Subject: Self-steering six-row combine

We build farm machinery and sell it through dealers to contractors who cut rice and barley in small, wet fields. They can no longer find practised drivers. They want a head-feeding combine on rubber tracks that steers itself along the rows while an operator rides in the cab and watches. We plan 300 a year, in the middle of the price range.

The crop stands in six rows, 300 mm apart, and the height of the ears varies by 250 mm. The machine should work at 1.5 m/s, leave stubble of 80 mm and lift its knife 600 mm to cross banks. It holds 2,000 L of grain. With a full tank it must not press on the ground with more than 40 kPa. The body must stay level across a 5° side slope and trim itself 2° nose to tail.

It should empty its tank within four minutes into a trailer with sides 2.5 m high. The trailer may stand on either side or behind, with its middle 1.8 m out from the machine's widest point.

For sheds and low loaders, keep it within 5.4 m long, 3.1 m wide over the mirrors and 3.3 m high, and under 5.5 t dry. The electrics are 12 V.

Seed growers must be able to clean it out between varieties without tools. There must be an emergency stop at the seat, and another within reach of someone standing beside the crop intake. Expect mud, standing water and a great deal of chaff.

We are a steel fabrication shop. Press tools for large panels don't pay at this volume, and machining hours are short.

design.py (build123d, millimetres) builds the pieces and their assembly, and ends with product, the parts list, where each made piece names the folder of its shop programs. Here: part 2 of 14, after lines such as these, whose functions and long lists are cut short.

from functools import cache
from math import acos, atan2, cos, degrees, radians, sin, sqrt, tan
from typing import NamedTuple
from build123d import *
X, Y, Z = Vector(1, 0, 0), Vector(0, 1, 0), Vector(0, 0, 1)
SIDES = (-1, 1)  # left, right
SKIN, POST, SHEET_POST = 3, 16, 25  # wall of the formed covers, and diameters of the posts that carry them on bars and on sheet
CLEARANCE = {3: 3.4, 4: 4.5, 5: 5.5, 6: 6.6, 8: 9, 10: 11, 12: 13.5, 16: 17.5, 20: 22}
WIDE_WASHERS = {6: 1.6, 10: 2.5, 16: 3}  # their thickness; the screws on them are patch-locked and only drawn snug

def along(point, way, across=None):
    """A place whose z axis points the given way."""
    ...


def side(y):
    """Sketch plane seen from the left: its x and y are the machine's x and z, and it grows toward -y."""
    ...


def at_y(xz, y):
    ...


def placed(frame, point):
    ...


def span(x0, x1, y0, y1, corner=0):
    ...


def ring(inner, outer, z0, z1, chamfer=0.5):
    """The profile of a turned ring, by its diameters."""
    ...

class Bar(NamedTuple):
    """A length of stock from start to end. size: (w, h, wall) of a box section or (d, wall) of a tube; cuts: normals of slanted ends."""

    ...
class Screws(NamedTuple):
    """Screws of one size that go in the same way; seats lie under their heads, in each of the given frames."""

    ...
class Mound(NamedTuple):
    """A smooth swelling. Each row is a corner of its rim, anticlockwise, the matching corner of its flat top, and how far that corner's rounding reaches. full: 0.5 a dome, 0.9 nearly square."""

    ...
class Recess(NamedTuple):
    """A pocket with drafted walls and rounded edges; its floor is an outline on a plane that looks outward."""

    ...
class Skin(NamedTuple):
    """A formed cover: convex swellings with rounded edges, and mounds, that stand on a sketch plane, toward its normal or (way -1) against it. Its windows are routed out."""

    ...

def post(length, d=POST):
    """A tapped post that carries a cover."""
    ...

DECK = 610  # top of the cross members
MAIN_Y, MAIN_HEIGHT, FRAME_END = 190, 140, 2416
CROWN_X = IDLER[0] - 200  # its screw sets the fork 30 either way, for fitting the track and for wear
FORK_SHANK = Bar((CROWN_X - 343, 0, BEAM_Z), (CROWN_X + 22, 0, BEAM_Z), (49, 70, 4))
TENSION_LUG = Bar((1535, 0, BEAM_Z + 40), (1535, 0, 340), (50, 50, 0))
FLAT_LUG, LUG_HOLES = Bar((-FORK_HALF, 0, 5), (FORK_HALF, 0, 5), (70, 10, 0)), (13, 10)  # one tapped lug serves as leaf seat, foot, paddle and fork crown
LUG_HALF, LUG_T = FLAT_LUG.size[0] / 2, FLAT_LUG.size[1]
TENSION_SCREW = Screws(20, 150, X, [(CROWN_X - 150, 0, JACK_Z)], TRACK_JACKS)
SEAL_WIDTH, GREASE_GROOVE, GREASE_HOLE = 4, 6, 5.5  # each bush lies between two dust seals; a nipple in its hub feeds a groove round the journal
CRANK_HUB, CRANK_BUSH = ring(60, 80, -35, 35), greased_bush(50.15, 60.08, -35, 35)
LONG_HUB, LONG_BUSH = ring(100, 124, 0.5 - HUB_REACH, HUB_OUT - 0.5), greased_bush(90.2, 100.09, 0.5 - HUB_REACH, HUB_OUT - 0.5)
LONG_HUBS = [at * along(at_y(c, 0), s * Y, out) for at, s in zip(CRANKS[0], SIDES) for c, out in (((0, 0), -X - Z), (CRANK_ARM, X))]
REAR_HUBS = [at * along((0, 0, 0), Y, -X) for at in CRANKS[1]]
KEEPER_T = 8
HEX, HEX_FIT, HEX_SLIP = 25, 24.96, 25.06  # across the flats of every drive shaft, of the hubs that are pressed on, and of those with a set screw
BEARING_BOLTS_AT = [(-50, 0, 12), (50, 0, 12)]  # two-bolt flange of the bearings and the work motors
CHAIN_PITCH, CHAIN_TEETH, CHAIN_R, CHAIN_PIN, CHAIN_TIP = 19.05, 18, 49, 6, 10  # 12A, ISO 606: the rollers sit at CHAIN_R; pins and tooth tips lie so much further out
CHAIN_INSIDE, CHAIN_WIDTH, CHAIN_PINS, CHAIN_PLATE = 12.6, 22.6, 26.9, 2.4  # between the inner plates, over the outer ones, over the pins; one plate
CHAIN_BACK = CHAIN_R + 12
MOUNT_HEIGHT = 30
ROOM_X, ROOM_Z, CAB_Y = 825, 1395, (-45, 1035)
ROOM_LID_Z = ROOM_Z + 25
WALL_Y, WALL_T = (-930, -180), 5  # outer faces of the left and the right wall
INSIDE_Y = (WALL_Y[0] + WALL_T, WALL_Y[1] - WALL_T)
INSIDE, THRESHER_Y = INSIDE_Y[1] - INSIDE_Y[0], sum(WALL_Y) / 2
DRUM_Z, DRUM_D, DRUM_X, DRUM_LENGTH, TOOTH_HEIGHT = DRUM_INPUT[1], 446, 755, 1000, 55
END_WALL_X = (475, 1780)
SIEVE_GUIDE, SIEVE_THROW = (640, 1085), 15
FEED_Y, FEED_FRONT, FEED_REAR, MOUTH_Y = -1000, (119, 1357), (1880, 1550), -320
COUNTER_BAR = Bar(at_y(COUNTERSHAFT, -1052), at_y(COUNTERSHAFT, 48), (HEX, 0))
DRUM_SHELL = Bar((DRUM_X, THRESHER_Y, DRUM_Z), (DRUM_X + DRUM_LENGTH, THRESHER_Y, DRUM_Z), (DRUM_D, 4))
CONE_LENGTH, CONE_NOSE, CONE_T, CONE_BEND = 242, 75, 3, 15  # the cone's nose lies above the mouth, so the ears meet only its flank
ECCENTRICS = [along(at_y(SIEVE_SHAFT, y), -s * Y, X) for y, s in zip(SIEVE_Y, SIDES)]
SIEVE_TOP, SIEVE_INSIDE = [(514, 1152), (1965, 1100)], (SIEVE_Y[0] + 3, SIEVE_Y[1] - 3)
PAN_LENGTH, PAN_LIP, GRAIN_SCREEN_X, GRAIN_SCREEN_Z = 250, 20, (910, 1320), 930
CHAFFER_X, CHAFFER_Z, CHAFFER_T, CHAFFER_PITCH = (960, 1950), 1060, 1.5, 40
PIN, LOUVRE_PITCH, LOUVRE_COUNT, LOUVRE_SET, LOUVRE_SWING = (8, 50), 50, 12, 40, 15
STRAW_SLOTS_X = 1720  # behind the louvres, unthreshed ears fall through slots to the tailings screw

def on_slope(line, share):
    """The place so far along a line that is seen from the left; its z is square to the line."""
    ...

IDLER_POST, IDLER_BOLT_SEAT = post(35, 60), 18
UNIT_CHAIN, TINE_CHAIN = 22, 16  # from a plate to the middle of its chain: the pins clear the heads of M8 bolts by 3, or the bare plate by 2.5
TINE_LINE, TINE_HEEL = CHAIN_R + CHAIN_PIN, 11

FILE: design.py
FEED_STUD = along(at_y(FEED_FRONT, FEED_Y + UNIT_CHAIN), -Y)
FEED_WAY = (at_y(FEED_REAR, 0) - at_y(FEED_FRONT, 0)).normalized()
FEED_RUN, RAIL_UP = (Vector(FEED_REAR) - Vector(FEED_FRONT)).length, FEED_WAY.cross(Y)
FEED = along(at_y(FEED_FRONT, FEED_Y), RAIL_UP, FEED_WAY)
CHAIN_GUIDE, FIRST_GUIDE = Bar((0, 0, 0), (0, 0, 310), (10, 25, 0)), 146
# The chaffer slides in from behind on two ledges, under two pins, and two screws keep it
LEDGES = [along((CHAFFER_X[0] + k * CHAIN_GUIDE.length, y - s * CHAIN_GUIDE.size[1] / 2, CHAFFER_Z - CHAIN_GUIDE.size[0] / 2), X, Z) for y, s in zip(SIEVE_INSIDE, SIDES) for k in range(3)]
CHAFFER_PINS = [along((CHAFFER_X[0] + 15, y, CHAFFER_Z + CHAFFER_T + PIN[0] / 2), -s * Y) for y, s in zip(SIEVE_INSIDE, SIDES)]
CHAFFER_SCREWS = Screws(6, 16, -Z, [(CHAFFER_X[0] + 3 * CHAIN_GUIDE.length - 12, y - s * CHAIN_GUIDE.size[1] / 2, CHAFFER_Z + CHAFFER_T) for y, s in zip(SIEVE_INSIDE, SIDES)])  # thread-locked
FEED_GUIDES = [FEED * along((FIRST_GUIDE + CHAIN_GUIDE.length * k, 0, CHAIN_R - 12.6), X) for k in range(5)]  # the feed chain's rollers run on them
RAIL_POSTS = [along(placed(FEED, (FIRST_GUIDE + x, WALL_Y[0] - FEED_Y, CHAIN_R - 37.6)), -Y) for x in (160, *(CHAIN_GUIDE.length * k for k in range(1, 5)), 5 * CHAIN_GUIDE.length - 40)]
# The front roller's post is welded to a slide. A locked jack screw takes the chain's pull, and two bolts on wide washers clamp the slide to the wall
SLIDE_T, SLIDE_LENGTH, SLIDE_HALF, SLIDE_DROP, SLIDE_SLOTS, FEED_POST_D = 15, 190, 26, 53, (75, 155), 40
FEED_SLIDE = along(at_y(FEED_FRONT, WALL_Y[0]), -Y, FEED_WAY)
FEED_POST = Bar(at_y(FEED_FRONT, WALL_Y[0] - SLIDE_T), FEED_STUD.position, (FEED_POST_D, 0))
FEED_POST_BOLT = Screws(10, 35, Z, [(0, 0, SLIDE_T + 15)], [FEED_SLIDE])
SOCKET_ROOM, POST_SEAT = 25, FEED_POST_BOLT.seats[0][2] - SLIDE_T
FEED_SLEEVE = [(SOCKET_ROOM / 2, 0), (FEED_POST_D / 2, 0, 1), (FEED_POST_D / 2, FEED_POST.length, 1), (CLEARANCE[10] / 2, FEED_POST.length), (CLEARANCE[10] / 2, POST_SEAT), (SOCKET_ROOM / 2, POST_SEAT)]
SLIDE_BOLTS = Screws(10, 35, -Z, [(x, -SLIDE_DROP, SLIDE_T + WIDE_WASHERS[10]) for x in SLIDE_SLOTS], [FEED_SLIDE])
FEED_JACK = FEED_SLIDE * Pos(FEED_POST_D / 2, 0, 0) * Rot(0, 0, 180) * Pos(-CROWN_X, 0, -TENSION_LUG.start[2])  # lug, screw and nut as on the tracks
JACK_SCREW = TENSION_SCREW._replace(frames=[FEED_JACK])
TENSION_NUTS, JACK_NUT = (screw.sunk(TENSION_LUG.start[0] - TENSION_LUG.size[0] / 2 - screw.seats[0][0]) for screw in (TENSION_SCREW, JACK_SCREW))

# Thresher lid and the cradle of the unloading tube
LID_X, LID_Z, LID_Y = 330, 1868, -985
LID_LAP = (INSIDE_Y[1] - 3, 1728)  # its hinge edge hangs 17 down inside the right wall, 1 clear of it, which is less than a grain
LID_HINGES, LID_OPEN = [Pos(x, WALL_Y[1] + 20, 1775) for x in (620, 1715)], 35  # the lid swings up on its right edge
LID_SLOPE = along((0, -20, LID_Z - 112 - 1775), Y + Z, X) * Pos(0, 0, 2)  # the lid's slanted face, from a hinge
LID_BOLTS = Screws(8, 25, -Y, [(s * 35, -15, -60) for s in SIDES], LID_HINGES)
LID_LEAF_BOLTS = Screws(8, 16, -Z, [(s * 35, -55, 5) for s in SIDES], [at * LID_SLOPE for at in LID_HINGES])
END_WALL_TOP, LID_SEAT = LID_Z - 2 - 3 * WALL_T, (-410, -940)
LID_TOP_BOLTS = Screws(8, 16, -Z, [(x, -820, LID_Z) for x in (END_WALL_X[0] - 28, END_WALL_X[1] + 33)])  # wing knobs
# The stalks come in over the left wall's top edge. A baffle in the lid throws flying grain back inside, and its rubber lip lies on the stalks
SILL_LINE, BAFFLE_LENGTH, BAFFLE_KNEE, BAFFLE_WIDTH, LIP_T = [(150, 1405), (1800, 1600)], 1262, 120, 100, 3
LID_BAFFLE = Pos(0, LID_Y + 2, 0) * on_slope(SILL_LINE, 0.6) * Pos(0, 0, BAFFLE_KNEE)
BAFFLE_SLOPE = LID_BAFFLE * Rot(-45, 0, 0) * Pos(0, 0, 2)
LIP_SCREWS = Screws(6, 16, -Z, [(200 * k, BAFFLE_WIDTH - 18, LIP_T) for k in range(-3, 4)], [BAFFLE_SLOPE])

# The pressure rail's keel lies on the feed chain, between its two rows of teeth. Two leaves of 18 N/mm hold a layer of stalks 20 thick with 720 N
KEEL_D, KEEL_Z = 10, CHAIN_R + 17.2
RAIL_KEEL = [placed(FEED, (x, 0, KEEL_Z + z)) for x, z in ((-75, 50), (-5, 0), (FEED_RUN + 5, 0))]
RAIL_START, LEAF_T, LEAF_Y = placed(FEED, (20, 0, KEEL_Z + KEEL_D / 2 + 15)), 4, -760
PRESSURE_RAIL = Bar(RAIL_START, RAIL_START + FEED_WAY * 1745, (30, 30, 3))
LEAF_FEET = [RAIL_START + RAIL_UP * 5 + Y * (LEAF_Y - FEED_Y) + FEED_WAY * ((x - (RAIL_START + RAIL_UP * 5).X) / FEED_WAY.X) for x in (END_WALL_X[0], END_WALL_X[1] + WALL_T)]
LEAF_SEATS = [Bar(foot, foot + FEED_WAY * s * 62, (60, 20, 0), (X, None), Y) for foot, s in zip(LEAF_FEET, SIDES)]
LEAVES = [along(foot + FEED_WAY * s * 35 + RAIL_UP * 10, RAIL_UP, FEED_WAY) for foot, s in zip(LEAF_FEET, SIDES)]
LEAF_SEAT_BOLTS = Screws(8, 25, -Z, [(0, s * 18, LEAF_T) for s in SIDES], LEAVES)
LEAF_RAIL_BOLTS = Screws(8, 25, -Z, [(0, FEED_Y - LEAF_Y, LEAF_T)], LEAVES)
CRADLE_POST = Bar((295, INSIDE_Y[1] - 25, 1200), (295, INSIDE_Y[1] - 25, 2560), (50, 50, 3))
CRADLE = [(295, INSIDE_Y[1] - 50, 2290), (295, -290, 2290), (295, -370, 2484), (295, -500, 2484), (295, -560, 2660)]

# A chain unit stands on a plate: its drive on one side, the sprocket and the chain on the other. A round rod pinches the stalks against the working run.
# The rod floats on a thin leaf of 6 N/mm, which presses with 35 N, and with 155 N at 850 MPa on 20 of stalks. It lifts parallel, so all its length grips
UNIT_T, UNIT_SHAFT, OUTPUT_SHOULDER = 3, 48, 10
RAIL_BACK, RAIL_ASIDE = -UNIT_T - 50, 10  # a roof rail's tube stiffens each deck, set off from the stalks
PINCH_D, PINCH_BEND = 12, 40
PINCH_LINE = CHAIN_BACK + PINCH_D / 2 + 0.1
PINCH_T, PINCH_WIDTH, PINCH_SPAN, PINCH_DROP, PINCH_FREE = 1.5, 40, 210, 25, 2  # the leaf; its span runs from the middle of its root to that of its tip
PINCH_SHOE = Bar((-25, PINCH_D / 2 + 10, 0), (25, PINCH_D / 2 + 10, 0), (20, 20, 0))
PINCH_TIP = PINCH_D / 2 + PINCH_SHOE.size[0]
PINCH_ROOT = PINCH_TIP + PINCH_DROP
SHORT_STUB = Bar((0, 0, 0), (0, 0, 116), (HEX, 0))


def pinch(y, flow=-1):
    """The place of a leaf whose tip holds a unit's rod at y. Its x runs with the stalks, which move along the unit's y by flow, and its y leads away from the chain."""
    return along((-PINCH_LINE, y, UNIT_CHAIN), flow * Z, flow * Y)


def pinch_screws(leaves):
    """Two in the tip and two in the root of each leaf."""
    return Screws(6, 16, -Y, [(x + s * LUG_HOLES[0], y + PINCH_T, 0) for x, y in ((0, PINCH_TIP), (-PINCH_SPAN, PINCH_ROOT)) for s in SIDES], leaves)


def chain_guides(run, count):
    """The places of the bars that back a unit's working run."""
    return [along((run * (CHAIN_R - 8.2), 110 + CHAIN_GUIDE.length * k, 12.5), Y) for k in range(count)]


def motor_on(at, plates):
    return at * along((0, 0, -plates), -Z, Y)


# The straw chain takes the stalks from the end of the feed chain, draws them back and inward, and lets them go over the middle of the chopper
STRAW_START, STRAW_SWING, STRAW_RUN, STRAW_T, STRAW_GRIP = Vector(1940, -880, 1680), 64, 27 * CHAIN_PITCH, 8, 340
STRAW_WAY = Vector(cos(radians(STRAW_SWING)), sin(radians(STRAW_SWING)))
STRAW = along(STRAW_START + STRAW_WAY * STRAW_RUN, STRAW_WAY.cross(Z), Z) * Pos(0, 0, -UNIT_CHAIN)
STRAW_CHAIN, STRAW_STUD = [(0, 0, CHAIN_R), (0, STRAW_RUN, CHAIN_R)], STRAW * Pos(0, STRAW_RUN, 0)
STRAW_STUD_BOLT = Screws(10, 20, Z, [(0, 0, -STRAW_T)], [STRAW_STUD])
STRAW_MOTOR = motor_on(STRAW, STRAW_T)
STRAW_MOTOR_BOLTS = Screws(8, 25, -Z, BEARING_BOLTS_AT, [STRAW_MOTOR])
STRAW_LEAF = STRAW * pinch(STRAW_RUN - PINCH_SPAN - 35)
STRAW_ROD = [(-PINCH_LINE - drop, STRAW_RUN + y, UNIT_CHAIN) for y, drop in ((38, 14), (0, 0), (-STRAW_GRIP, 0))]
STRAW_BACK = placed(STRAW, (20, STRAW_RUN / 2, -STRAW_T))
STRAW_STAY = Bar((END_WALL_X[1] + WALL_T, STRAW_BACK.Y, STRAW_BACK.Z), STRAW_BACK, (50, 50, 4), (None, STRAW_WAY.cross(Z)))

ECCENTRIC_DISC = [(0, 4), (35, 4, 0.8), (35, 14), (38, 14, 0.5), (38, 36, 0.8), (0, 36)]  # for a sealed bearing 61814, 70 x 90 x 10
SIEVE_STRAP = [(42, 0, 0.5), (52, 0, 0.8), (52, 15, 0.8), (44.985, 15, 0.8), (44.985, 4), (42, 4)]
SIEVE_BEARINGS = [at * Pos(SIEVE_THROW, 0, 4) for at in ECCENTRICS]
DRUM_HUB = ring(HEX_SLIP, 60, 0, 42, 0.8)
DRUM_HUBS = [DRUM_SHELL.place * Pos(0, 0, z) * Rot(0, a, 0) for z, a in ((-CONE_LENGTH - 31, 0), (DRUM_LENGTH + 23, 180))]
DRUM_SET_SCREWS = Screws(8, 12, -Y, [(0, HEX / 2 + 12, 14)], DRUM_HUBS)
BEVEL = 30  # of the cutting edges
CHOPPER_EDGE = [(100 * cos(radians(a)), 100 * sin(radians(a))) for a in range(0, 360, 30)]
# Header. Its sizes run from its pivot, with the knife at the ground.
HEADER_PIVOT, HEADER_RAISED, HEADER_RANGE, HEADER_Y = (130, 1150), 9, (-10.5, 16), -200
HEADER = Pos(at_y(HEADER_PIVOT, 0)) * Rot(0, HEADER_RAISED, 0)
ROW, HEADER_HALF, HEADER_SIDE_T = 300, 912, 8
LANES = [HEADER_Y + 2 * ROW * k for k in (-1, 0, 1)]
SPINE_Y, PIVOT_HALF, PIVOT_POST_T = -590, 260, 20
PIVOT_TUBE = Bar((0, SPINE_Y - PIVOT_HALF + 70, 0), (0, SPINE_Y + PIVOT_HALF - 70, 0), (80, 6))
PIVOT_HUBS = [HEADER * along((0, SPINE_Y + s * (PIVOT_HALF - 35), 0), Y, Z) for s in SIDES]
PIVOT_PIN = Bar(*(at_y(HEADER_PIVOT, SPINE_Y + s * (PIVOT_HALF + 0.5 + PIVOT_POST_T)) for s in SIDES), (50, 0))
PIVOT_KEEPERS = [along(PIVOT_PIN.start, -Y), along(PIVOT_PIN.end, Y)]
PIVOT_BOLTS = Screws(16, 45, -Z, [(0, 0, KEEPER_T)], PIVOT_KEEPERS)
TOE_BEAM = Bar(*((-680, HEADER_Y + s * HEADER_HALF, -950) for s in SIDES), (80, 80, 6))
SPINE_WAY = Vector(-680, 0, -910).normalized()
SPINE = Bar(SPINE_WAY * 40 + Y * SPINE_Y, (-680, SPINE_Y, -910), (90, 90, 5), (None, Z))
SPINE_BACK, EAR_FOOT = SPINE_WAY.cross(Y), 70
HEADER_EYE = SPINE_WAY * 520 + SPINE_BACK * (45 + EAR_FOOT) + Y * SPINE_Y
HEADER_RAM_FOOT = Vector(425, SPINE_Y, DECK + EAR_FOOT)


def header_ram(raised):
    """From the ram's foot to its eye, with the header raised further by so many degrees."""
    return placed(HEADER * Rot(0, raised, 0), HEADER_EYE) - HEADER_RAM_FOOT


HEADER_RAM = along(HEADER_RAM_FOOT, header_ram(0), -Y)
HEADER_RAM_PINS = [along(HEADER_RAM_FOOT, Y), HEADER * along(HEADER_EYE, Y)]
HEADER_SIDE = [(-1060, 50, 15), (-965, 50, 15), (-900, -200), (-900, -820, 40), (-630, -890, 15), (-630, -989, 8), (-1060, -989), (-1310, -860, 30)]

CASE_TOP, CASE_LEAN, CASE_WIDTH, CASE_DEPTH, CASE_T = (-1074, 73), 16, 190, 54, 1.5
CASE_DRIVE, CASE_RUN = 90, 43 * CHAIN_PITCH


def unit(shaft, y, tilt, neck=0):
    """The frame of a chain unit on a cross shaft; its plate is tilted forward from level by so many degrees."""
    return along(at_y(shaft, y), (-sin(radians(tilt)), 0, cos(radians(tilt))), -Y) * Pos(0, 0, UNIT_SHAFT + neck)


CASE_FACE = along(at_y(CASE_TOP, 0), (-cos(radians(CASE_LEAN)), 0, sin(radians(CASE_LEAN))), -Y)
TOP_SHAFT = tuple(placed(CASE_FACE, (0, -CASE_DRIVE, -CASE_DEPTH - UNIT_SHAFT)))[::2]
LOW_SHAFT, DECK_TILT = (-900, -930), 45
CASES = [HEADER * unit(TOP_SHAFT, lane + s * (ROW - CASE_WIDTH / 2), 90 - CASE_LEAN) for lane in LANES for s in SIDES]
# The slim fingers of the six star wheels drive each other, so each pair turns inward. Between two fingers lies a pocket that carries a whole hill through the mesh.
# The right star is driven, the others hang from the pickup cases. The left star of each lane sweeps its stalks into the mouth of a rod on the cross chain
STAR_CENTRES, STAR_FINGERS, STAR_TIP, FINGER_WIDTH, POCKET_AT, POCKET_D = 296, 12, 166, 24, 110, 40
STAR_T, STAR_Z, STAR_NECK, CROSS_NECK = 12, 14, 210, 110
STARS = [HEADER * unit(LOW_SHAFT, HEADER_Y + STAR_CENTRES * (k - 2.5), DECK_TILT, STAR_NECK) for k in range(6)]
IDLE_STARS = [at * Pos(0, 0, STAR_Z - STAR_T / 2) * Rot(0, 0, 180 / STAR_FINGERS * (1 - k % 2)) for k, at in enumerate(STARS[:-1])]
STAR_BORE, STAR_KEY = 30, (23, 4)  # half the length and half the width of the cross key
STAR_BUSH = [(6.5, 0, 0.5), (25, 0, 1), (25, 4), (14.85, 4), (14.85, STAR_T + 4.6, 0.5), (6.5, STAR_T + 4.6, 0.5)]
STAR_BOLTS = Screws(12, 45, Z, [(0, 0, STAR_Z - STAR_T / 2 - 4.3)], STARS[:-1])
STAR_WHEEL_BOLT = Screws(16, 45, -Z, [(0, 0, STAR_Z + STAR_T / 2 + WIDE_WASHERS[16])], STARS[-1:])
CASE_REAR = Plane(STARS[0].inverse() * CASES[0] * Pos(0, 0, -UNIT_T))
STAR_POST = Bar((0, 0, STAR_Z + STAR_T / 2 + 0.3), Z * (CASE_REAR.origin.dot(CASE_REAR.z_dir) / CASE_REAR.z_dir.Z), (36, 0), (None, CASE_REAR.z_dir))
CROSS_DRIVE = HEADER * unit(LOW_SHAFT, -895, 0, CROSS_NECK)
KNIFE_DRIVE = HEADER * unit(LOW_SHAFT, HEADER_Y, 180)
UNITS = [*CASES, STARS[-1], KNIFE_DRIVE]
# At 300 rpm of both shafts the chains and the stars' tips run 1.7 m/s, and the knife averages 1.5 m/s.
# The left gearbox of each lane is turned end for end on the shaft: its crown wheel then lies on the other side, and its chain runs the other way.
HEADER_OUTPUTS = dict(zip((*(f"pickup {k}" for k in range(1, 7)), "star 6", "knife crank"), UNITS))
TURNED_ROUND = ("pickup 1", "pickup 3", "pickup 5")
GEARBOXES = {"Header": (1, list(HEADER_OUTPUTS)[:6]), "Star": (1 / 3, ["star 6"]), "Knife": (3, ["knife crank"])}  # ratio, and the joints that they turn
HEADER_GEARBOX = "bevel gearbox with a through hexagon bore: 1:1 right hand for the pickups, 3:1 long-necked for the stars, 1:3 step-up for the knife"
SLEEVES = {name: along(placed(at, (0, 0, -UNIT_SHAFT - STAR_NECK * (name == "star 6"))), Y if name in TURNED_ROUND else -Y, Plane(HEADER).x_dir * (-1 if name in TURNED_ROUND else 1))
           for name, at in HEADER_OUTPUTS.items()}
SLEEVE_SCREWS = Screws(8, 12, -Y, [(0, HEX / 2 + 12, 54)], list(SLEEVES.values()))
UNIT_BOLTS = Screws(8, 16, -Z, [(0, s * 30, 0) for s in SIDES], UNITS)
TINE_PITCH, TINE_LENGTH, TINE_T = 9 * CHAIN_PITCH, 145, 8
TINE_SEAT = TINE_CHAIN + CHAIN_PINS / 2  # over the ends of the plain pins


def tine_wheels(run):
    return [(0, -run, CHAIN_R), (0, 0, CHAIN_R)]


def tine_pins(run):
    """One at the roller's end, and a row along each run."""
    count = round(run / TINE_PITCH)
    return [(0, -run - TINE_LINE), *((s * TINE_LINE, TINE_PITCH * (k - (count - 1) / 2) - run / 2) for s in SIDES for k in range(count))]


def tines(lane, run):
    """A chain's tines: they stand out where their heels run on the guide, and lie folded on their way back."""
    return [Pos(x, y, TINE_SEAT) * Rot(0, 0, 90 - 90 * lane if x * lane > 0 and y < -TINE_PITCH else -90) for x, y in tine_pins(run)]


CASE_POST = post(CASE_DEPTH - CASE_T, SHEET_POST)
CASE_SCREWS = Screws(6, 16, -Z, [(0, -CASE_RUN / 2 + s * 290, CASE_DEPTH) for s in SIDES], CASES)
STALK_RAIL = [(70, 50, CASE_DEPTH), (70, 50, CASE_DEPTH + 30), (CASE_WIDTH / 2 - ROW, -60, CASE_DEPTH + 30), (CASE_WIDTH / 2 - ROW, -700, CASE_DEPTH + 30)]
TOP_BEAM = Bar(*(placed(CASE_FACE, (x - HEADER_Y, -CASE_DRIVE - 92, -CASE_DEPTH - UNIT_T - 20)) for x in (HEADER_HALF, 42 - HEADER_HALF)), (40, 40, 3), across=Plane(CASE_FACE).z_dir)
CASE_TIES = [case * along((s * (HEADER_HALF - 3 * ROW + CASE_WIDTH / 2), y, -UNIT_T - 12.5 - back), -s * X)
             for case, s, y, back in ((CASES[-1], -1, -92, TOP_BEAM.size[0]), (CASES[0], 1, -760, 0), (CASES[-1], -1, -760, 0))]
# The low shaft ends in the knife's gearbox and the header chain lies on the right, so the butts have a free way out on the left.
# The jockey runs in the slack side. Its slot takes up 46 of chain, more than the 38 of two links
HEADER_CHAIN_Y, JOCKEY, JOCKEY_TRAVEL = HEADER_Y + HEADER_HALF - UNIT_CHAIN, (-965, -500), 130
HEADER_CHAIN = [(*LOW_SHAFT, CHAIN_R), (*TOP_SHAFT, CHAIN_R), (*JOCKEY, CHAIN_R)]
JOCKEY_STUD = HEADER * along(at_y(JOCKEY, HEADER_Y + HEADER_HALF), -Y, Z)
JOCKEY_BOLT = Screws(10, 35, Z, [(0, 0, -HEADER_SIDE_T - WIDE_WASHERS[10])], [JOCKEY_STUD])
HEADER_MOTOR = HEADER * along(at_y(LOW_SHAFT, HEADER_Y + HEADER_HALF + HEADER_SIDE_T), Y)
HEADER_MOTOR_BOLTS = Screws(8, 25, -Z, BEARING_BOLTS_AT, [HEADER_MOTOR])
LOW_BAR = Bar(*(at_y(LOW_SHAFT, HEADER_Y + HEADER_HALF + HEADER_SIDE_T + 48 - back) for back in (COUNTER_BAR.length, 0)), (HEX, 0))
TOP_BAR = Bar(at_y(TOP_SHAFT, HEADER_Y - HEADER_HALF + 40), at_y(TOP_SHAFT, HEADER_CHAIN_Y + 14), (HEX, 0))
CONVEYOR_DECK, CONVEYOR_RUN = CROSS_DRIVE * Rot(0, 0, 90), 67 * CHAIN_PITCH
# The depth chain takes the stalks off the cross chain's sprocket, 440 above the cut. It passes over the feed chain's front roller, 95 inboard of it, and lets
# them go in the feed nip. Swung inward about its front end, it hands them over up to 280 nearer their butts, so that the ears of a short crop reach the drum
DEPTH_SLOPE, DEPTH_ROLL, DEPTH_NOSE, DEPTH_ASIDE, DEPTH_SWING, DEPTH_LEVER, LEVER_Z, BASE_T = 46.5, 55, 120, 95, 14, 200, -100, 12
DEPTH = HEADER * Pos(-756, -773, -552) * Rot(0, -DEPTH_SLOPE, 0)
DEPTH_DECK = Pos(-DEPTH_NOSE, -DEPTH_ASIDE, 0) * Rot(-DEPTH_ROLL, 0, 0) * along((0, 0, UNIT_CHAIN), -Z, Y)
DEPTH_UNIT = DEPTH * DEPTH_DECK
DEPTH_MOTOR, CROSS_MOTOR = (motor_on(at, UNIT_T) for at in (DEPTH_UNIT, CONVEYOR_DECK))
DEPTH_BACK = placed(DEPTH_DECK, (RAIL_ASIDE + 5, DEPTH_NOSE, RAIL_BACK))
DEPTH_NECK = Bar(DEPTH_BACK, (0, 35, DEPTH_BACK.Z), (60, 50, 0), (Plane(DEPTH_DECK).z_dir, None))
DEPTH_PIN = Bar((0, 0, LEVER_Z - 71), (0, 0, DEPTH_BACK.Z - DEPTH_NECK.size[1] / 2), (50, 0))
DEPTH_HUB, DEPTH_KEEPER = DEPTH * Pos(0, 0, LEVER_Z - 35.1) * Rot(0, 0, -135), DEPTH * along(DEPTH_PIN.start, -Z)
DEPTH_BOLT = Screws(16, 45, -Z, [(0, 0, KEEPER_T)], [DEPTH_KEEPER])
SHORT_HUBS = [*REAR_HUBS, *PIVOT_HUBS, DEPTH_HUB]
NIPPLES = Screws(8, 8, -X, [(0, 0, 0)], [at * Pos(hub[1][0], 0, 0) for hub, row in ((LONG_HUB, LONG_HUBS), (CRANK_HUB, SHORT_HUBS)) for at in row])
LONG_SEALS, SHORT_SEALS = ([at * Pos(0, 0, z) for at in row for z in (hub[0][1], hub[-1][1] - SEAL_WIDTH)] for hub, row in ((LONG_HUB, LONG_HUBS), (CRANK_HUB, SHORT_HUBS)))
ACTUATOR_LENGTH, BASE_Z = 340, LEVER_Z - 44
ACTUATOR = DEPTH * along((DEPTH_LEVER, ACTUATOR_LENGTH, LEVER_Z - 22), -Y, Z)
DEPTH_STUDS = [DEPTH * Pos(DEPTH_LEVER, ACTUATOR_LENGTH, BASE_Z), DEPTH * along((DEPTH_LEVER, 0, LEVER_Z), -Z)]
BASE_SEAT = HEADER.inverse() * DEPTH * Pos(0, 85, BASE_Z - BASE_T)
DEPTH_POST = Bar((TOE_BEAM.start[0], BASE_SEAT.position.Y, TOE_BEAM.start[2] + 40), BASE_SEAT.position, (50, 50, 4), (Z, Plane(BASE_SEAT).z_dir), Y)
CONVEYORS = [DEPTH_UNIT, CONVEYOR_DECK]
CONVEYOR_BOLTS = Screws(8, 25, -Z, [(0, x, 0) for x, _, _ in BEARING_BOLTS_AT], CONVEYORS)
# Each lane has its own mouth on the cross chain. A rod begins under the hub of the lane's left star and ends inside the next mouth, so the grip is never lost.
# A stripper clears the right star's pockets. The left lane's rod is a spring wire, which leads all the stalks round the sprocket
PINCH_POSTS = [CONVEYOR_DECK * Pos(0, HEADER_Y + s * ROW - CROSS_DRIVE.position.Y, 0) for s in SIDES]
CROSS_LEAVES = [at * pinch(-PINCH_SPAN) for at in PINCH_POSTS]
CROSS_ROD = [(-150, 198, UNIT_CHAIN), (-PINCH_LINE, 128, UNIT_CHAIN), (-PINCH_LINE, -415, UNIT_CHAIN)]
PINCH_POST_X, PINCH_POST_T = -PINCH_LINE - PINCH_ROOT, 10
STRIPPER = [(x, y, -25) for x, y in ((PINCH_POST_X, 0), (-180, 0), (-180, -225), (-92, -325))]
CORNER_D, CORNER_FREE, LEFT_SIDE = 8, 2, HEADER_Y - HEADER_HALF - CROSS_DRIVE.position.Y
CORNER_ROD = [(x, y, UNIT_CHAIN) for x, y in ((-165, LEFT_SIDE), (-165, 12), (-45, -CHAIN_BACK - CORNER_D / 2 - 0.1), (45, -CHAIN_BACK - CORNER_D / 2 - 0.1))]
WIRE_SOCKET = Bar(CORNER_ROD[0], Vector(CORNER_ROD[0]) + Y * 50, (30, 0))
CORNER_SCREWS = Screws(8, 12, X, [Vector(CORNER_ROD[0]) + (-CORNER_D / 2 - 12, y, 0) for y in (18, 38)], [CONVEYOR_DECK])
DEPTH_ROD = [(-PINCH_LINE - 68, -45, UNIT_CHAIN + 85), (-PINCH_LINE - 18, -25, UNIT_CHAIN), (-PINCH_LINE, 25, UNIT_CHAIN), (-PINCH_LINE, CONVEYOR_RUN - 35, UNIT_CHAIN)]
DEPTH_LEAVES = [DEPTH_UNIT * pinch(y, 1) for y in (440, 1040)]
PINCH_LEAVES = [*CROSS_LEAVES, *DEPTH_LEAVES, STRAW_LEAF]
PINCH_SCREWS = pinch_screws(PINCH_LEAVES)
HOOP_AT, RAIL_SEAT = 200, -PINCH_LINE - PINCH_ROOT + PINCH_POST_T
PINCH_TAB = along((-PINCH_SPAN, PINCH_ROOT, -LUG_HOLES[1]), -Y, X)  # the lug that seats a leaf's root
LIGHT_BAR = Bar((0, 0, 0), (0, 0, 695), (40, 30, 3))  # the pinch rail, and the stiles and the rail of the cab door
PINCH_RAIL = Bar(*((RAIL_SEAT - LIGHT_BAR.size[0] / 2 + 7, HOOP_AT - 25 + y, UNIT_CHAIN + PINCH_WIDTH / 2 + 20) for y in (0, LIGHT_BAR.length)), LIGHT_BAR.size)
HOOP_END = placed(DEPTH_DECK, Vector(PINCH_RAIL.start) + (0, 25, 15))
PINCH_HOOP = [*((HOOP_END.X, y, z) for y, z in ((0, LEVER_Z), (0, -330), (-525, -330), (-525, -70))), HOOP_END + Plane(DEPTH_DECK).z_dir * 60, HOOP_END]  # it goes round the ends of the butts
CONVEYOR_CHAIN = [(0, 0, CHAIN_R), (0, CONVEYOR_RUN, CHAIN_R)]
CONVEYOR_RAIL = along((RAIL_ASIDE, 70, RAIL_BACK + 25), Y)
DECK_STAY = Bar((TOE_BEAM.start[0], 0, TOE_BEAM.start[2] + 40), (LOW_SHAFT[0] + 25 + RAIL_ASIDE, 0, LOW_SHAFT[1] + UNIT_SHAFT + CROSS_NECK - UNIT_T - 25), (40, 25, 3), (Z, X), Y)
# The butt guide rises faster than the depth chain. It turns the stalks about their pinch rod, from 20 degrees off upright to level, and carries the butts
# over the left covers onto the feed chain
BUTT_Y, BUTT_TUBE = -1045, (25, 3)
BUTT_GUIDE = [(TOE_BEAM.start[0], -950, TOE_BEAM.start[2] + 40), (TOE_BEAM.start[0], -950, -740), (-590, BUTT_Y, -500), (-45, BUTT_Y, 232), (20, BUTT_Y, 245)]
# A tine chain runs above each butt chain and carries the ears, 610 to 680 above the cut. The first ends short of the cross chain, so the stalks begin to lean inward
EAR_RUNS, EAR_HEIGHT, EAR_PLATE_T = (CASE_RUN, 59 * CHAIN_PITCH), FORK_SHANK.length, 12
EAR_HEAD, EAR_TURNS = (1040, 165, 5), (Rot(0, 0, 8), Rot(0, 9, 0), Rot(-62, 0, 0))  # of the rear one, on the depth arm: its sprocket; its heading, dip and roll
EAR_CASE = DEPTH * Pos(EAR_HEAD) * EAR_TURNS[0] * EAR_TURNS[1] * EAR_TURNS[2] * along((0, 0, -TINE_SEAT), Z, -Y)
CROSS_EAR = CONVEYOR_DECK * Pos(0, 200, EAR_HEIGHT) * Rot(180, 0, 0)
EAR_UNITS = [EAR_CASE, CROSS_EAR]
EAR_MOTORS = [motor_on(at, EAR_PLATE_T) for at in EAR_UNITS]
EAR_MOTOR_BOLTS = Screws(8, 25, -Z, BEARING_BOLTS_AT, EAR_MOTORS)
EAR_STAY = Bar(placed(DEPTH_UNIT, (RAIL_ASIDE, 850, RAIL_BACK)), placed(EAR_CASE, (0, -310, -EAR_PLATE_T)), (40, 40, 3), tuple(Plane(at).z_dir for at in (DEPTH_UNIT, EAR_CASE)))
EAR_POSTS = [CONVEYOR_DECK * Pos(0, y, 0) for y in (330, 1130)]
TINED = list(zip([*CASES, *EAR_UNITS], (*SIDES * 3, 1, -1), (*[CASE_RUN] * 6, *EAR_RUNS)))  # unit, working side, run
TINES = [case * at for case, lane, run in TINED for at in tines(lane, run)]
TINE_GUIDES = [case * Pos(lane * (TINE_LINE - TINE_HEEL - 1.6), 0, 0) for case, lane, _ in TINED]
TINE_GUIDE_ENDS = (40 - CASE_RUN, -125)
LONG_GUIDES = [TINE_GUIDES[-1] * shift for shift in (Pos(0, CASE_RUN - EAR_RUNS[1], 0), Pos(3, 0, 0))]  # the long ear chain has two, lapped the way that it runs
# The same strips stand on edge as ribs under the chaffer and the grain screen, which then ring far above the sieve's 9 Hz
SIEVE_RIBS = [Pos(x, THRESHER_Y - sum(TINE_GUIDE_ENDS) / 2, z) * Rot(0, 180, 0) for x, z in (*((x, CHAFFER_Z) for x in (CHAFFER_X[0] + 19, STRAW_SLOTS_X - 11, CHAFFER_X[1] - 11)), (1105, GRAIN_SCREEN_Z))]
TINE_STUDS, CONVEYOR_STUDS = [case * Pos(0, -run, 0) for case, _, run in TINED], [at * Pos(0, CONVEYOR_RUN, 0) for at in CONVEYORS]
STUD_BOLTS = Screws(10, 20, Z, [(0, 0, -UNIT_T)], [*TINE_STUDS[:-2], *CONVEYOR_STUDS])
EAR_ROLLER_BOLTS = Screws(10, 35, Z, [(0, 0, -EAR_PLATE_T)], TINE_STUDS[-2:])
ALL_STUDS = [*TINE_STUDS, *CONVEYOR_STUDS, JOCKEY_STUD]
ALL_ROLLERS = [at * Pos(0, 0, TINE_CHAIN if k < len(TINED) else UNIT_CHAIN) for k, at in enumerate(ALL_STUDS)]
HEADER_ROLLERS = [*(f"pickup {k} roller" for k in range(1, 7)), "ear roller", "cross ear roller", "depth roller", "cross roller", "jockey"]

# Knife: 50 mm sections and 50 mm stroke
ARM_Z, ARM_D, LEDGER_T, KNIFE_T, KNIFE_PITCH, KNIFE_THROW, KNIFE_X = -1072, 34, 6, 3, 50, 25, -1190
LEDGER_Z = ARM_Z + ARM_D / 2 + LEDGER_T
TILT_SEATS = [(s * 19, 0, 5) for s in SIDES]
HEADER_TILT = Screws(6, 16, -Z, TILT_SEATS, [HEADER * along((TOE_BEAM.start[0] + 40, -420, TOE_BEAM.start[2]), X)])
DIVIDER_ARM = [(TOE_BEAM.start[0], 0, TOE_BEAM.start[2] - 40), (TOE_BEAM.start[0], 0, ARM_Z), (-1580, 0, ARM_Z)]
DIVIDERS = [HEADER * Pos(0, HEADER_Y + ROW * k, 0) for k in range(-3, 4)]
KNIFE = HEADER * Pos(KNIFE_X, HEADER_Y, LEDGER_Z)
KNIFE_YS, KNIFE_HALF = range(17 * KNIFE_PITCH, -18 * KNIFE_PITCH, -KNIFE_PITCH), 17 * KNIFE_PITCH + 18
LEDGER_YS = range(KNIFE_YS[0] + KNIFE_THROW, KNIFE_YS[-1] - KNIFE_PITCH, -KNIFE_PITCH)  # at each end of its stroke a section stands over a finger
KNIFE_TEETH = [[(52.5, y + 25), (0, y + 4), (0, y - 4), (52.5, y - 25)] for y in KNIFE_YS]  # the ground edges, which run out into the gullets
KNIFE_COMB = [(x, y + aside) for y in KNIFE_YS for x, aside in ((59, 18), (35, 18), (0, 4), (0, -4), (35, -18), (59, -18))]
KNIFE_GUIDE = [(4.5, 0), (8, 0), (8, KNIFE_T + 0.3), (17, KNIFE_T + 0.3), (17, 8, 1), (4.5, 8)]
KNIFE_BOLTS = Screws(8, 25, -Z, [(73, y, 8) for y in (-750, -200, 200, 750)], [KNIFE])
LEDGER_BOLTS = Screws(8, 25, -Z, [(112, ROW * k, 0) for k in (-3, -2, -1, 1, 2, 3)], [KNIFE])  # the cutter bar comes off its arms to be renewed
YOKE_T, YOKE_DROP = 5, 46
YOKE_BOLTS = Screws(8, 25, -Z, [(108, s * 55, KNIFE_T + YOKE_T) for s in SIDES], [KNIFE])
KNIFE_CRANK = ring(HEX_SLIP, 76, 0, 25, 0.8)
KNIFE_CRANK_AT = KNIFE_DRIVE * Pos(0, 0, OUTPUT_SHOULDER) * Rot(0, 0, 90)
KNIFE_CRANK_SCREW = Screws(8, 12, -Y, [(0, HEX / 2 + 12, 12)], [KNIFE_CRANK_AT])
KNIFE_ROLLER = Screws(12, 25, -Z, [(KNIFE_THROW, 0, 25)], [KNIFE_CRANK_AT])  # thread-locked

# Dividers, cheeks and hood
# Each cover runs straight, then sweeps forward and narrows toward its divider, which carries the same sweep on to its point
CASE_STRAIGHT, SWEEP_R, FOOT_SWEEP, FOOT_WIDTH, FULL_SWEEP, DIVIDER_WALL, DIVIDER_EDGE = 825, 400, 32, 100, 66, 4, 7


def on_sweep(angle, run=0):
    """The place on the face of the covers and dividers so far round the sweep, and so far straight on; its y leads back up and its z looks out."""
    return CASE_FACE * Pos(0, -CASE_STRAIGHT, SWEEP_R) * Rot(-angle, 0, 0) * Pos(0, -run, -SWEEP_R)


def case_x(z, behind=0):
    """The point at this height that lies so far behind the face of the pickup cases."""
    return (round(CASE_TOP[0] + (z - CASE_TOP[1]) * tan(radians(CASE_LEAN)) + behind / cos(radians(CASE_LEAN))), z)


DIVIDER_SECTION = [(0.4, 0), (1, 0), (1.02, 0.55), (0.85, 0.95), (0.3, 1.02)]  # guides one half, in shares of the half width and the thickness
# Sections from the heel to the point: angle and run on the sweep, half width, and the heights of top and underside over the sweep
INNER_DIVIDER = [(FOOT_SWEEP + 0.3, 0, 108, 4, -40), (41, 0, 92, 4, -47), (49, 0, 76, 3, -50), (57, 0, 62, 3, -50), (FULL_SWEEP, 0, 45, 2, -54), (FULL_SWEEP, 70, 29, 0, -48), (FULL_SWEEP, 150, 13, -3, -36)]
OUTER_DIVIDER = [(0, -70, 62, 34, 2), (5, 0, 72, 42, 2), (19, 0, 86, 40, 2), (31, 0, 100, 33, 3), (39, 0, 94, 27, -4), (47, 0, 81, 19, -42), (56, 0, 64, 11, -50), (FULL_SWEEP, 10, 44, 5, -56), (FULL_SWEEP, 90, 28, 2, -46), (FULL_SWEEP, 175, 13, 1, -32)]
DIVIDER_BOLTS = Screws(8, 25, Z, [(x, 0, LEDGER_Z - LEDGER_T) for x in (-1680, -1630)], DIVIDERS)
# Two sprung fingers trail on the ground under the outer lanes' dividers; their angles give the cutting height and the header's tilt
FEELER_LENGTH, FEELER_TRAIL, FEELER_PIVOT, FEELER_CASE = 125, 22, (0, -16), 22
FEELER_LUGS = [at * along((-1438, -LUG_T / 2, ARM_Z + ARM_D / 2 + FLAT_LUG.length / 2), Y, Z) for at in DIVIDERS[1::4]]
FEELERS = [at * Pos(0, 0, LUG_T) for at in FEELER_LUGS]
FEELER_SCREWS = Screws(6, 16, -Z, [(s * LUG_HOLES[0], LUG_HOLES[1], 6) for s in SIDES], FEELERS)
CHEEK_Y, CHEEK_DEPTH, CHEEK_STEP, CHEEK_WAIST, PANEL_DEPTH, GRIP_DEPTH = HEADER_HALF + HEADER_SIDE_T, 143, 10, -335, 82, 16
CHEEK_FACE = CHEEK_DEPTH - CHEEK_STEP
# From the notch that takes the lamp panel, down the front, which lies flush with the cases, and round the foot
CHEEK_FRONT = [(case_x(CHEEK_WAIST - 26, PANEL_DEPTH + 11), (-1072, -392), 24), (case_x(CHEEK_WAIST, 1), (-1128, -388), 22), (case_x(-865, 1), (-1245, -815), 40),
               ((-1105, -990), (-1115, -925), 45), ((-925, -810), (-962, -780), 90)]
CHEEK_RIB = Mound([((-1172, -612), (-1160, -640), 25), ((-1224, -808), (-1198, -800), 30), ((-1116, -900), (-1116, -872), 35), ((-980, -770), (-1003, -757), 70), ((-908, -440), (-942, -492), 25)], CHEEK_DEPTH, 0.5, CHEEK_FACE)


def cheek_recess(s, x, z, length, width, depth=GRIP_DEPTH, rise=0):
    """A pocket in a cheek's face, whose floor lies so far under the rib's top."""
    floor = Plane((x, HEADER_Y + s * (CHEEK_Y + CHEEK_DEPTH - depth), z), (cos(radians(rise)), 0, sin(radians(rise))), s * Y)
    return Recess(floor, span(-length / 2, length / 2, -width / 2, width / 2), 30)


LENS, LENS_T, LENS_LEAD = (120, 52), 11, 35  # the indicator, and its lead's distance from the stud
LENS_SEAT = cheek_recess(-1, -838, 108, LENS[0] + 6, LENS[1] + 6, CHEEK_STEP + LENS_T - 1, 27)

LEFT_CHEEK = Skin(side(HEADER_Y - CHEEK_Y), [], mounds=[
    Mound([*CHEEK_FRONT, ((-828, -385), (-858, -388), 60), ((-856, -235), (-882, -235), 60), ((-812, 10), (-832, 30), 70), ((-652, 140), (-672, 158), 25), ((-606, 260), (-650, 232), 40), (case_x(122, PANEL_DEPTH + 11), (-944, 120), 25)], CHEEK_FACE), CHEEK_RIB],
    recesses=[cheek_recess(-1, -935, -350, 64, 34, CHEEK_STEP + GRIP_DEPTH), cheek_recess(-1, -1085, -670, 70, 30), LENS_SEAT])
RIGHT_CHEEK = Skin(side(HEADER_Y + CHEEK_Y), [], way=-1, mounds=[
    Mound([*CHEEK_FRONT, ((-858, -385), (-880, -388), 60), ((-886, -130), (-906, -135), 60), ((-942, 106), (-950, 66), 10), (case_x(116, PANEL_DEPTH + 11), (-962, 70), 10)], CHEEK_FACE), CHEEK_RIB],
    recesses=[cheek_recess(1, -955, -350, 64, 34, CHEEK_STEP + GRIP_DEPTH), cheek_recess(1, -1085, -670, 70, 30)])
CHEEK_SCREWS = [Screws(6, 16, -s * Y, [(x, HEADER_Y + s * (CHEEK_Y + CHEEK_DEPTH), z) for x, z in ((-1160, -790), (-980, -570), (-1040, -760))], [HEADER]) for s in SIDES]
LEFT_CHEEK_SCREWS, RIGHT_CHEEK_SCREWS = CHEEK_SCREWS
LEFT_INDICATOR = Screws(8, 16, -Z, [(0, 0, 0)], [HEADER * Location(LENS_SEAT.plane)])
INDICATOR_LEAD = (-853, 7)  # through the side plate
# A lamp panel fills the notch of each cheek. Its face falls away from the cases to the cheek's side, and each lamp lies at the bottom of a pocket
BEZEL_HALF, BEZEL_LENGTH, BEZEL_FALL, LAMP_PITCH = 68, 456, 22, 170
BEZEL_FRAMES = [HEADER * along(placed(CASE_FACE, (-HEADER_Y - s * (CHEEK_Y + BEZEL_HALF), -192, -PANEL_DEPTH)), Plane(CASE_FACE).z_dir, s * Y) for s in SIDES]
LAMP_RAIL, LAMP_RAIL_T = (-52, 52, -70, 170), 4  # the same plate stays a pair of pickup cases, and carries a hinge of the screen door
CASE_FOOT = (ARM_Z + ARM_D / 2 - placed(HEADER.inverse() * CASES[0], (0, 0, -UNIT_T - LAMP_RAIL_T)).Z) / cos(radians(CASE_LEAN))
CASE_STAYS = [case * Pos(-CASE_WIDTH / 2, CASE_FOOT - LAMP_RAIL[2], -UNIT_T) for case in CASES[1:5:2]]
BEZEL_HEIGHT = 54  # of the pockets' floors
FLOOR_GAIN = 0.1  # the drawn sheet stays so much thicker there
BEZEL_EDGE = span(-BEZEL_HALF, BEZEL_HALF, -BEZEL_LENGTH / 2, BEZEL_LENGTH / 2)
BEZEL_LAMPS = Screws(8, 16, -Z, [(-5, s * LAMP_PITCH / 2, BEZEL_HEIGHT) for s in SIDES], BEZEL_FRAMES)
BEZEL_SKIN = Skin(Plane.XY, [[(BEZEL_EDGE, 0, 0), (span(-64, -37, -208, 208), PANEL_DEPTH, 0), (span(-60, 62, -200, 200), PANEL_DEPTH - BEZEL_FALL, 0)]], 12,
                  recesses=[Recess(Plane(seat), span(-34, 34, -56, 56), 10, edge=6) for seat in BEZEL_LAMPS.seats])
LAMP_RAILS = [at * Pos(-BEZEL_HALF - LAMP_RAIL[0], -sum(LAMP_RAIL[2:]) / 2, BEZEL_HEIGHT - SKIN - CASE_POST.length) for at in BEZEL_FRAMES]
LAMP_LEAD, LAMP_TAIL = (18, 14, -41), 14  # where the lamps' lead runs across the header, and where it leaves a lamp
LEAD_CROSSING = tuple(placed(HEADER.inverse() * LAMP_RAILS[0], LAMP_LEAD))[::2]
LAMP_LOOP = [(30, 135, CASE_POST.length), (30, 135, 26), (LAMP_LEAD[0], LAMP_LEAD[1] - 3, 26), Vector(LAMP_LEAD) - Y * 3]  # from an upper lamp to the crossing
HEADER_GROMMETS = [HEADER * along(at_y(LEAD_CROSSING, HEADER_Y + s * HEADER_HALF), -s * Y) for s in SIDES]
CHEEK_LEADS = [Plane(HEADER.inverse() * at * Pos(*LAMP_LEAD[:2], -10)) for at in LAMP_RAILS]
# The hood's rim lies on the cheeks. A bar with a slanted face runs across the cases, and a dome covers the conveyors on the left
HOOD_SLOPE, HOOD_HEIGHT, BAR_HEIGHT, HOOD_HALF = 21, 150, 88, CHEEK_Y + CHEEK_FACE + 6
HOOD = HEADER * Pos(CASE_TOP[0], 0, CASE_TOP[1] + 12) * Rot(0, -HOOD_SLOPE, 0)
HOOD_BAR = [([(x, HEADER_Y + s * y) for s in SIDES for x, y in ((x1, HOOD_HALF - end), (x0 + fall, HOOD_HALF - end), (x0, CHEEK_Y + 10))[::s]], z, 0)
            for x0, fall, x1, end, z in ((-26, 50, 130, 0, 0), (-18, 48, 128, 4, 34), (22, 32, 124, 24, 68), (62, 6, 122, 70, BAR_HEIGHT))]
HOOD_DOME = Mound([((45, -1252), (270, -1140), 40), ((640, -1252), (510, -1140), 90), ((640, -330), (520, -540), 110), ((340, -125), (400, -450), 120), ((45, -135), (290, -460), 60)], HOOD_HEIGHT, 0.55)
HOOD_SKIN = Skin(Plane.XY, [HOOD_BAR], 18, mounds=[HOOD_DOME])
SCREEN_POST = Bar((0, 0, 0), (0, 0, 90), (25, 25, 0))  # under the hood, and as a tie
STRAW_POST = along((2000, INSIDE_Y[0], (STRAW_LEAF * PINCH_TAB).position.Z - SCREEN_POST.size[0] / 2), Y)
HOOD_SCREWS = Screws(6, 16, -Z, [(x, HEADER_Y + s * (CHEEK_Y - HEADER_SIDE_T / 2), z) for x, s, z in ((310, -1, HOOD_HEIGHT), (460, -1, HOOD_HEIGHT), (93, 1, BAR_HEIGHT))], [HOOD])
MIRROR_ARM = [(630, HEADER_Y - CHEEK_Y, -80), (630, -1300, -80), (505, -1300, 100), (545, -1300, 230)]
GUIDE_Y, GUIDE_D = -1270, 22
GUIDE_RAIL = [(-1130, HEADER_Y - 3 * ROW - ARM_D / 2, ARM_Z), (-1130, GUIDE_Y, ARM_Z), (-880, GUIDE_Y - 30, -655), (-580, GUIDE_Y, -405), (-240, GUIDE_Y, -295), (50, GUIDE_Y, -315), (290, GUIDE_Y, -345)]
RAIL_SOCKET = Bar(GUIDE_RAIL[0], Vector(GUIDE_RAIL[0]) - Y * 60, (35, 6))
RAIL_SCREW = Screws(8, 12, X, [Vector(GUIDE_RAIL[0]) - (GUIDE_D / 2 + 12, 35, 0)], [HEADER])
RAIL_FOOT = Vector(-815, HEADER_Y - CHEEK_Y - IDLER_POST.length, -880)
RAIL_FOOT_BOLT = Screws(10, 20, -Y, [RAIL_FOOT + Y * (IDLER_POST.length + HEADER_SIDE_T)], [HEADER])
RAIL_RUN = Vector(GUIDE_RAIL[2]) - Vector(GUIDE_RAIL[1])
RAIL_HOLD = Vector(GUIDE_RAIL[1]) + RAIL_RUN * 0.85
RAIL_UNDER = RAIL_RUN.cross(RAIL_FOOT - RAIL_HOLD).cross(RAIL_RUN).normalized()
RAIL_STAY = Bar(RAIL_FOOT, RAIL_HOLD + RAIL_UNDER * GUIDE_D / 2, (GUIDE_D, 0), (Y, RAIL_UNDER))  # it takes the rail's moment off the socket

# Cab
TUBE, GLASS_T, PANEL_T = (50, 50, 4), 5, 3
CAB_OUT, CAB_IN = (CAB_Y[0] - 25, CAB_Y[1] + 25), (CAB_Y[0] + 25, CAB_Y[1] - 25)
CAB_MIDDLE = sum(CAB_Y) / 2
FLOOR_Z, SEAT_Z, WAIST_Z, ROOF_Z = 1010, ROOM_LID_Z + MOUNT_HEIGHT + 50, 1700, 2600
CAB_FRONT, BROW_X, HEEL_X, DOOR_POST_X, KNEE_Z, CAB_BACK = -625, -780, -45, 190, 1930, 330
CAB_SIDES = [Pos(0, y, 0) for y in CAB_Y]
PILLAR_WAY, HEEL_WAY = Vector(BROW_X - CAB_FRONT, 0, ROOF_Z - WAIST_Z).normalized(), Vector(DOOR_POST_X - HEEL_X, 0, KNEE_Z - FLOOR_Z).normalized()


def heel_x(z, aside=0):
    """Where the slanted bar behind the driver's heels passes a height: its middle."""
    return HEEL_X + ((z - FLOOR_Z) * HEEL_WAY.X + aside) / HEEL_WAY.Z


def pillar_x(z, aside=0):
    return CAB_FRONT + ((z - WAIST_Z) * PILLAR_WAY.X + aside) / PILLAR_WAY.Z


SILL = along((CAB_FRONT - 25, 0, FLOOR_Z - 25), X, -Z)  # sawn like a low pillar
LOW_PILLAR = Bar((CAB_FRONT, 0, FLOOR_Z), (CAB_FRONT, 0, WAIST_Z), TUBE, (None, Z + PILLAR_WAY))
PILLAR = Bar((CAB_FRONT, 0, WAIST_Z), (BROW_X, 0, ROOF_Z), TUBE, (Z + PILLAR_WAY, Z))
HEEL_BAR = Bar((HEEL_X, 0, FLOOR_Z), (DOOR_POST_X, 0, KNEE_Z), TUBE, (Z, Z + HEEL_WAY))
DOOR_POST = Bar((DOOR_POST_X, 0, KNEE_Z), (DOOR_POST_X, 0, ROOF_Z), TUBE, (Z + HEEL_WAY, None))
ROOF_RAIL = Bar((BROW_X - 28, 0, ROOF_Z + 25), (CAB_BACK + 25, 0, ROOF_Z + 25), TUBE)
BACK_PILLAR = Bar((CAB_BACK, 0, ROOF_Z - ROOF_RAIL.length), (CAB_BACK, 0, ROOF_Z), TUBE)
ROOF_GUSSETS = [along((CAB_BACK + 25, y, ROOF_Z + 50), Y, X) * Pos(0, -MAIN_Y - 30, 0) for y in (CAB_OUT[0] + 10, CAB_OUT[1] - 10)]  # under the roof's rear overhang
SEAT_RAIL = Bar((heel_x(SEAT_Z - 25, 25), 0, SEAT_Z - 25), (CAB_BACK - 25, 0, SEAT_Z - 25), (50, 50, 5), (HEEL_WAY.cross(Y), None))
CAB_BEAM = Bar((0, 0, 0), (0, 0, CAB_IN[1] - CAB_IN[0]), (50, 50, 5))
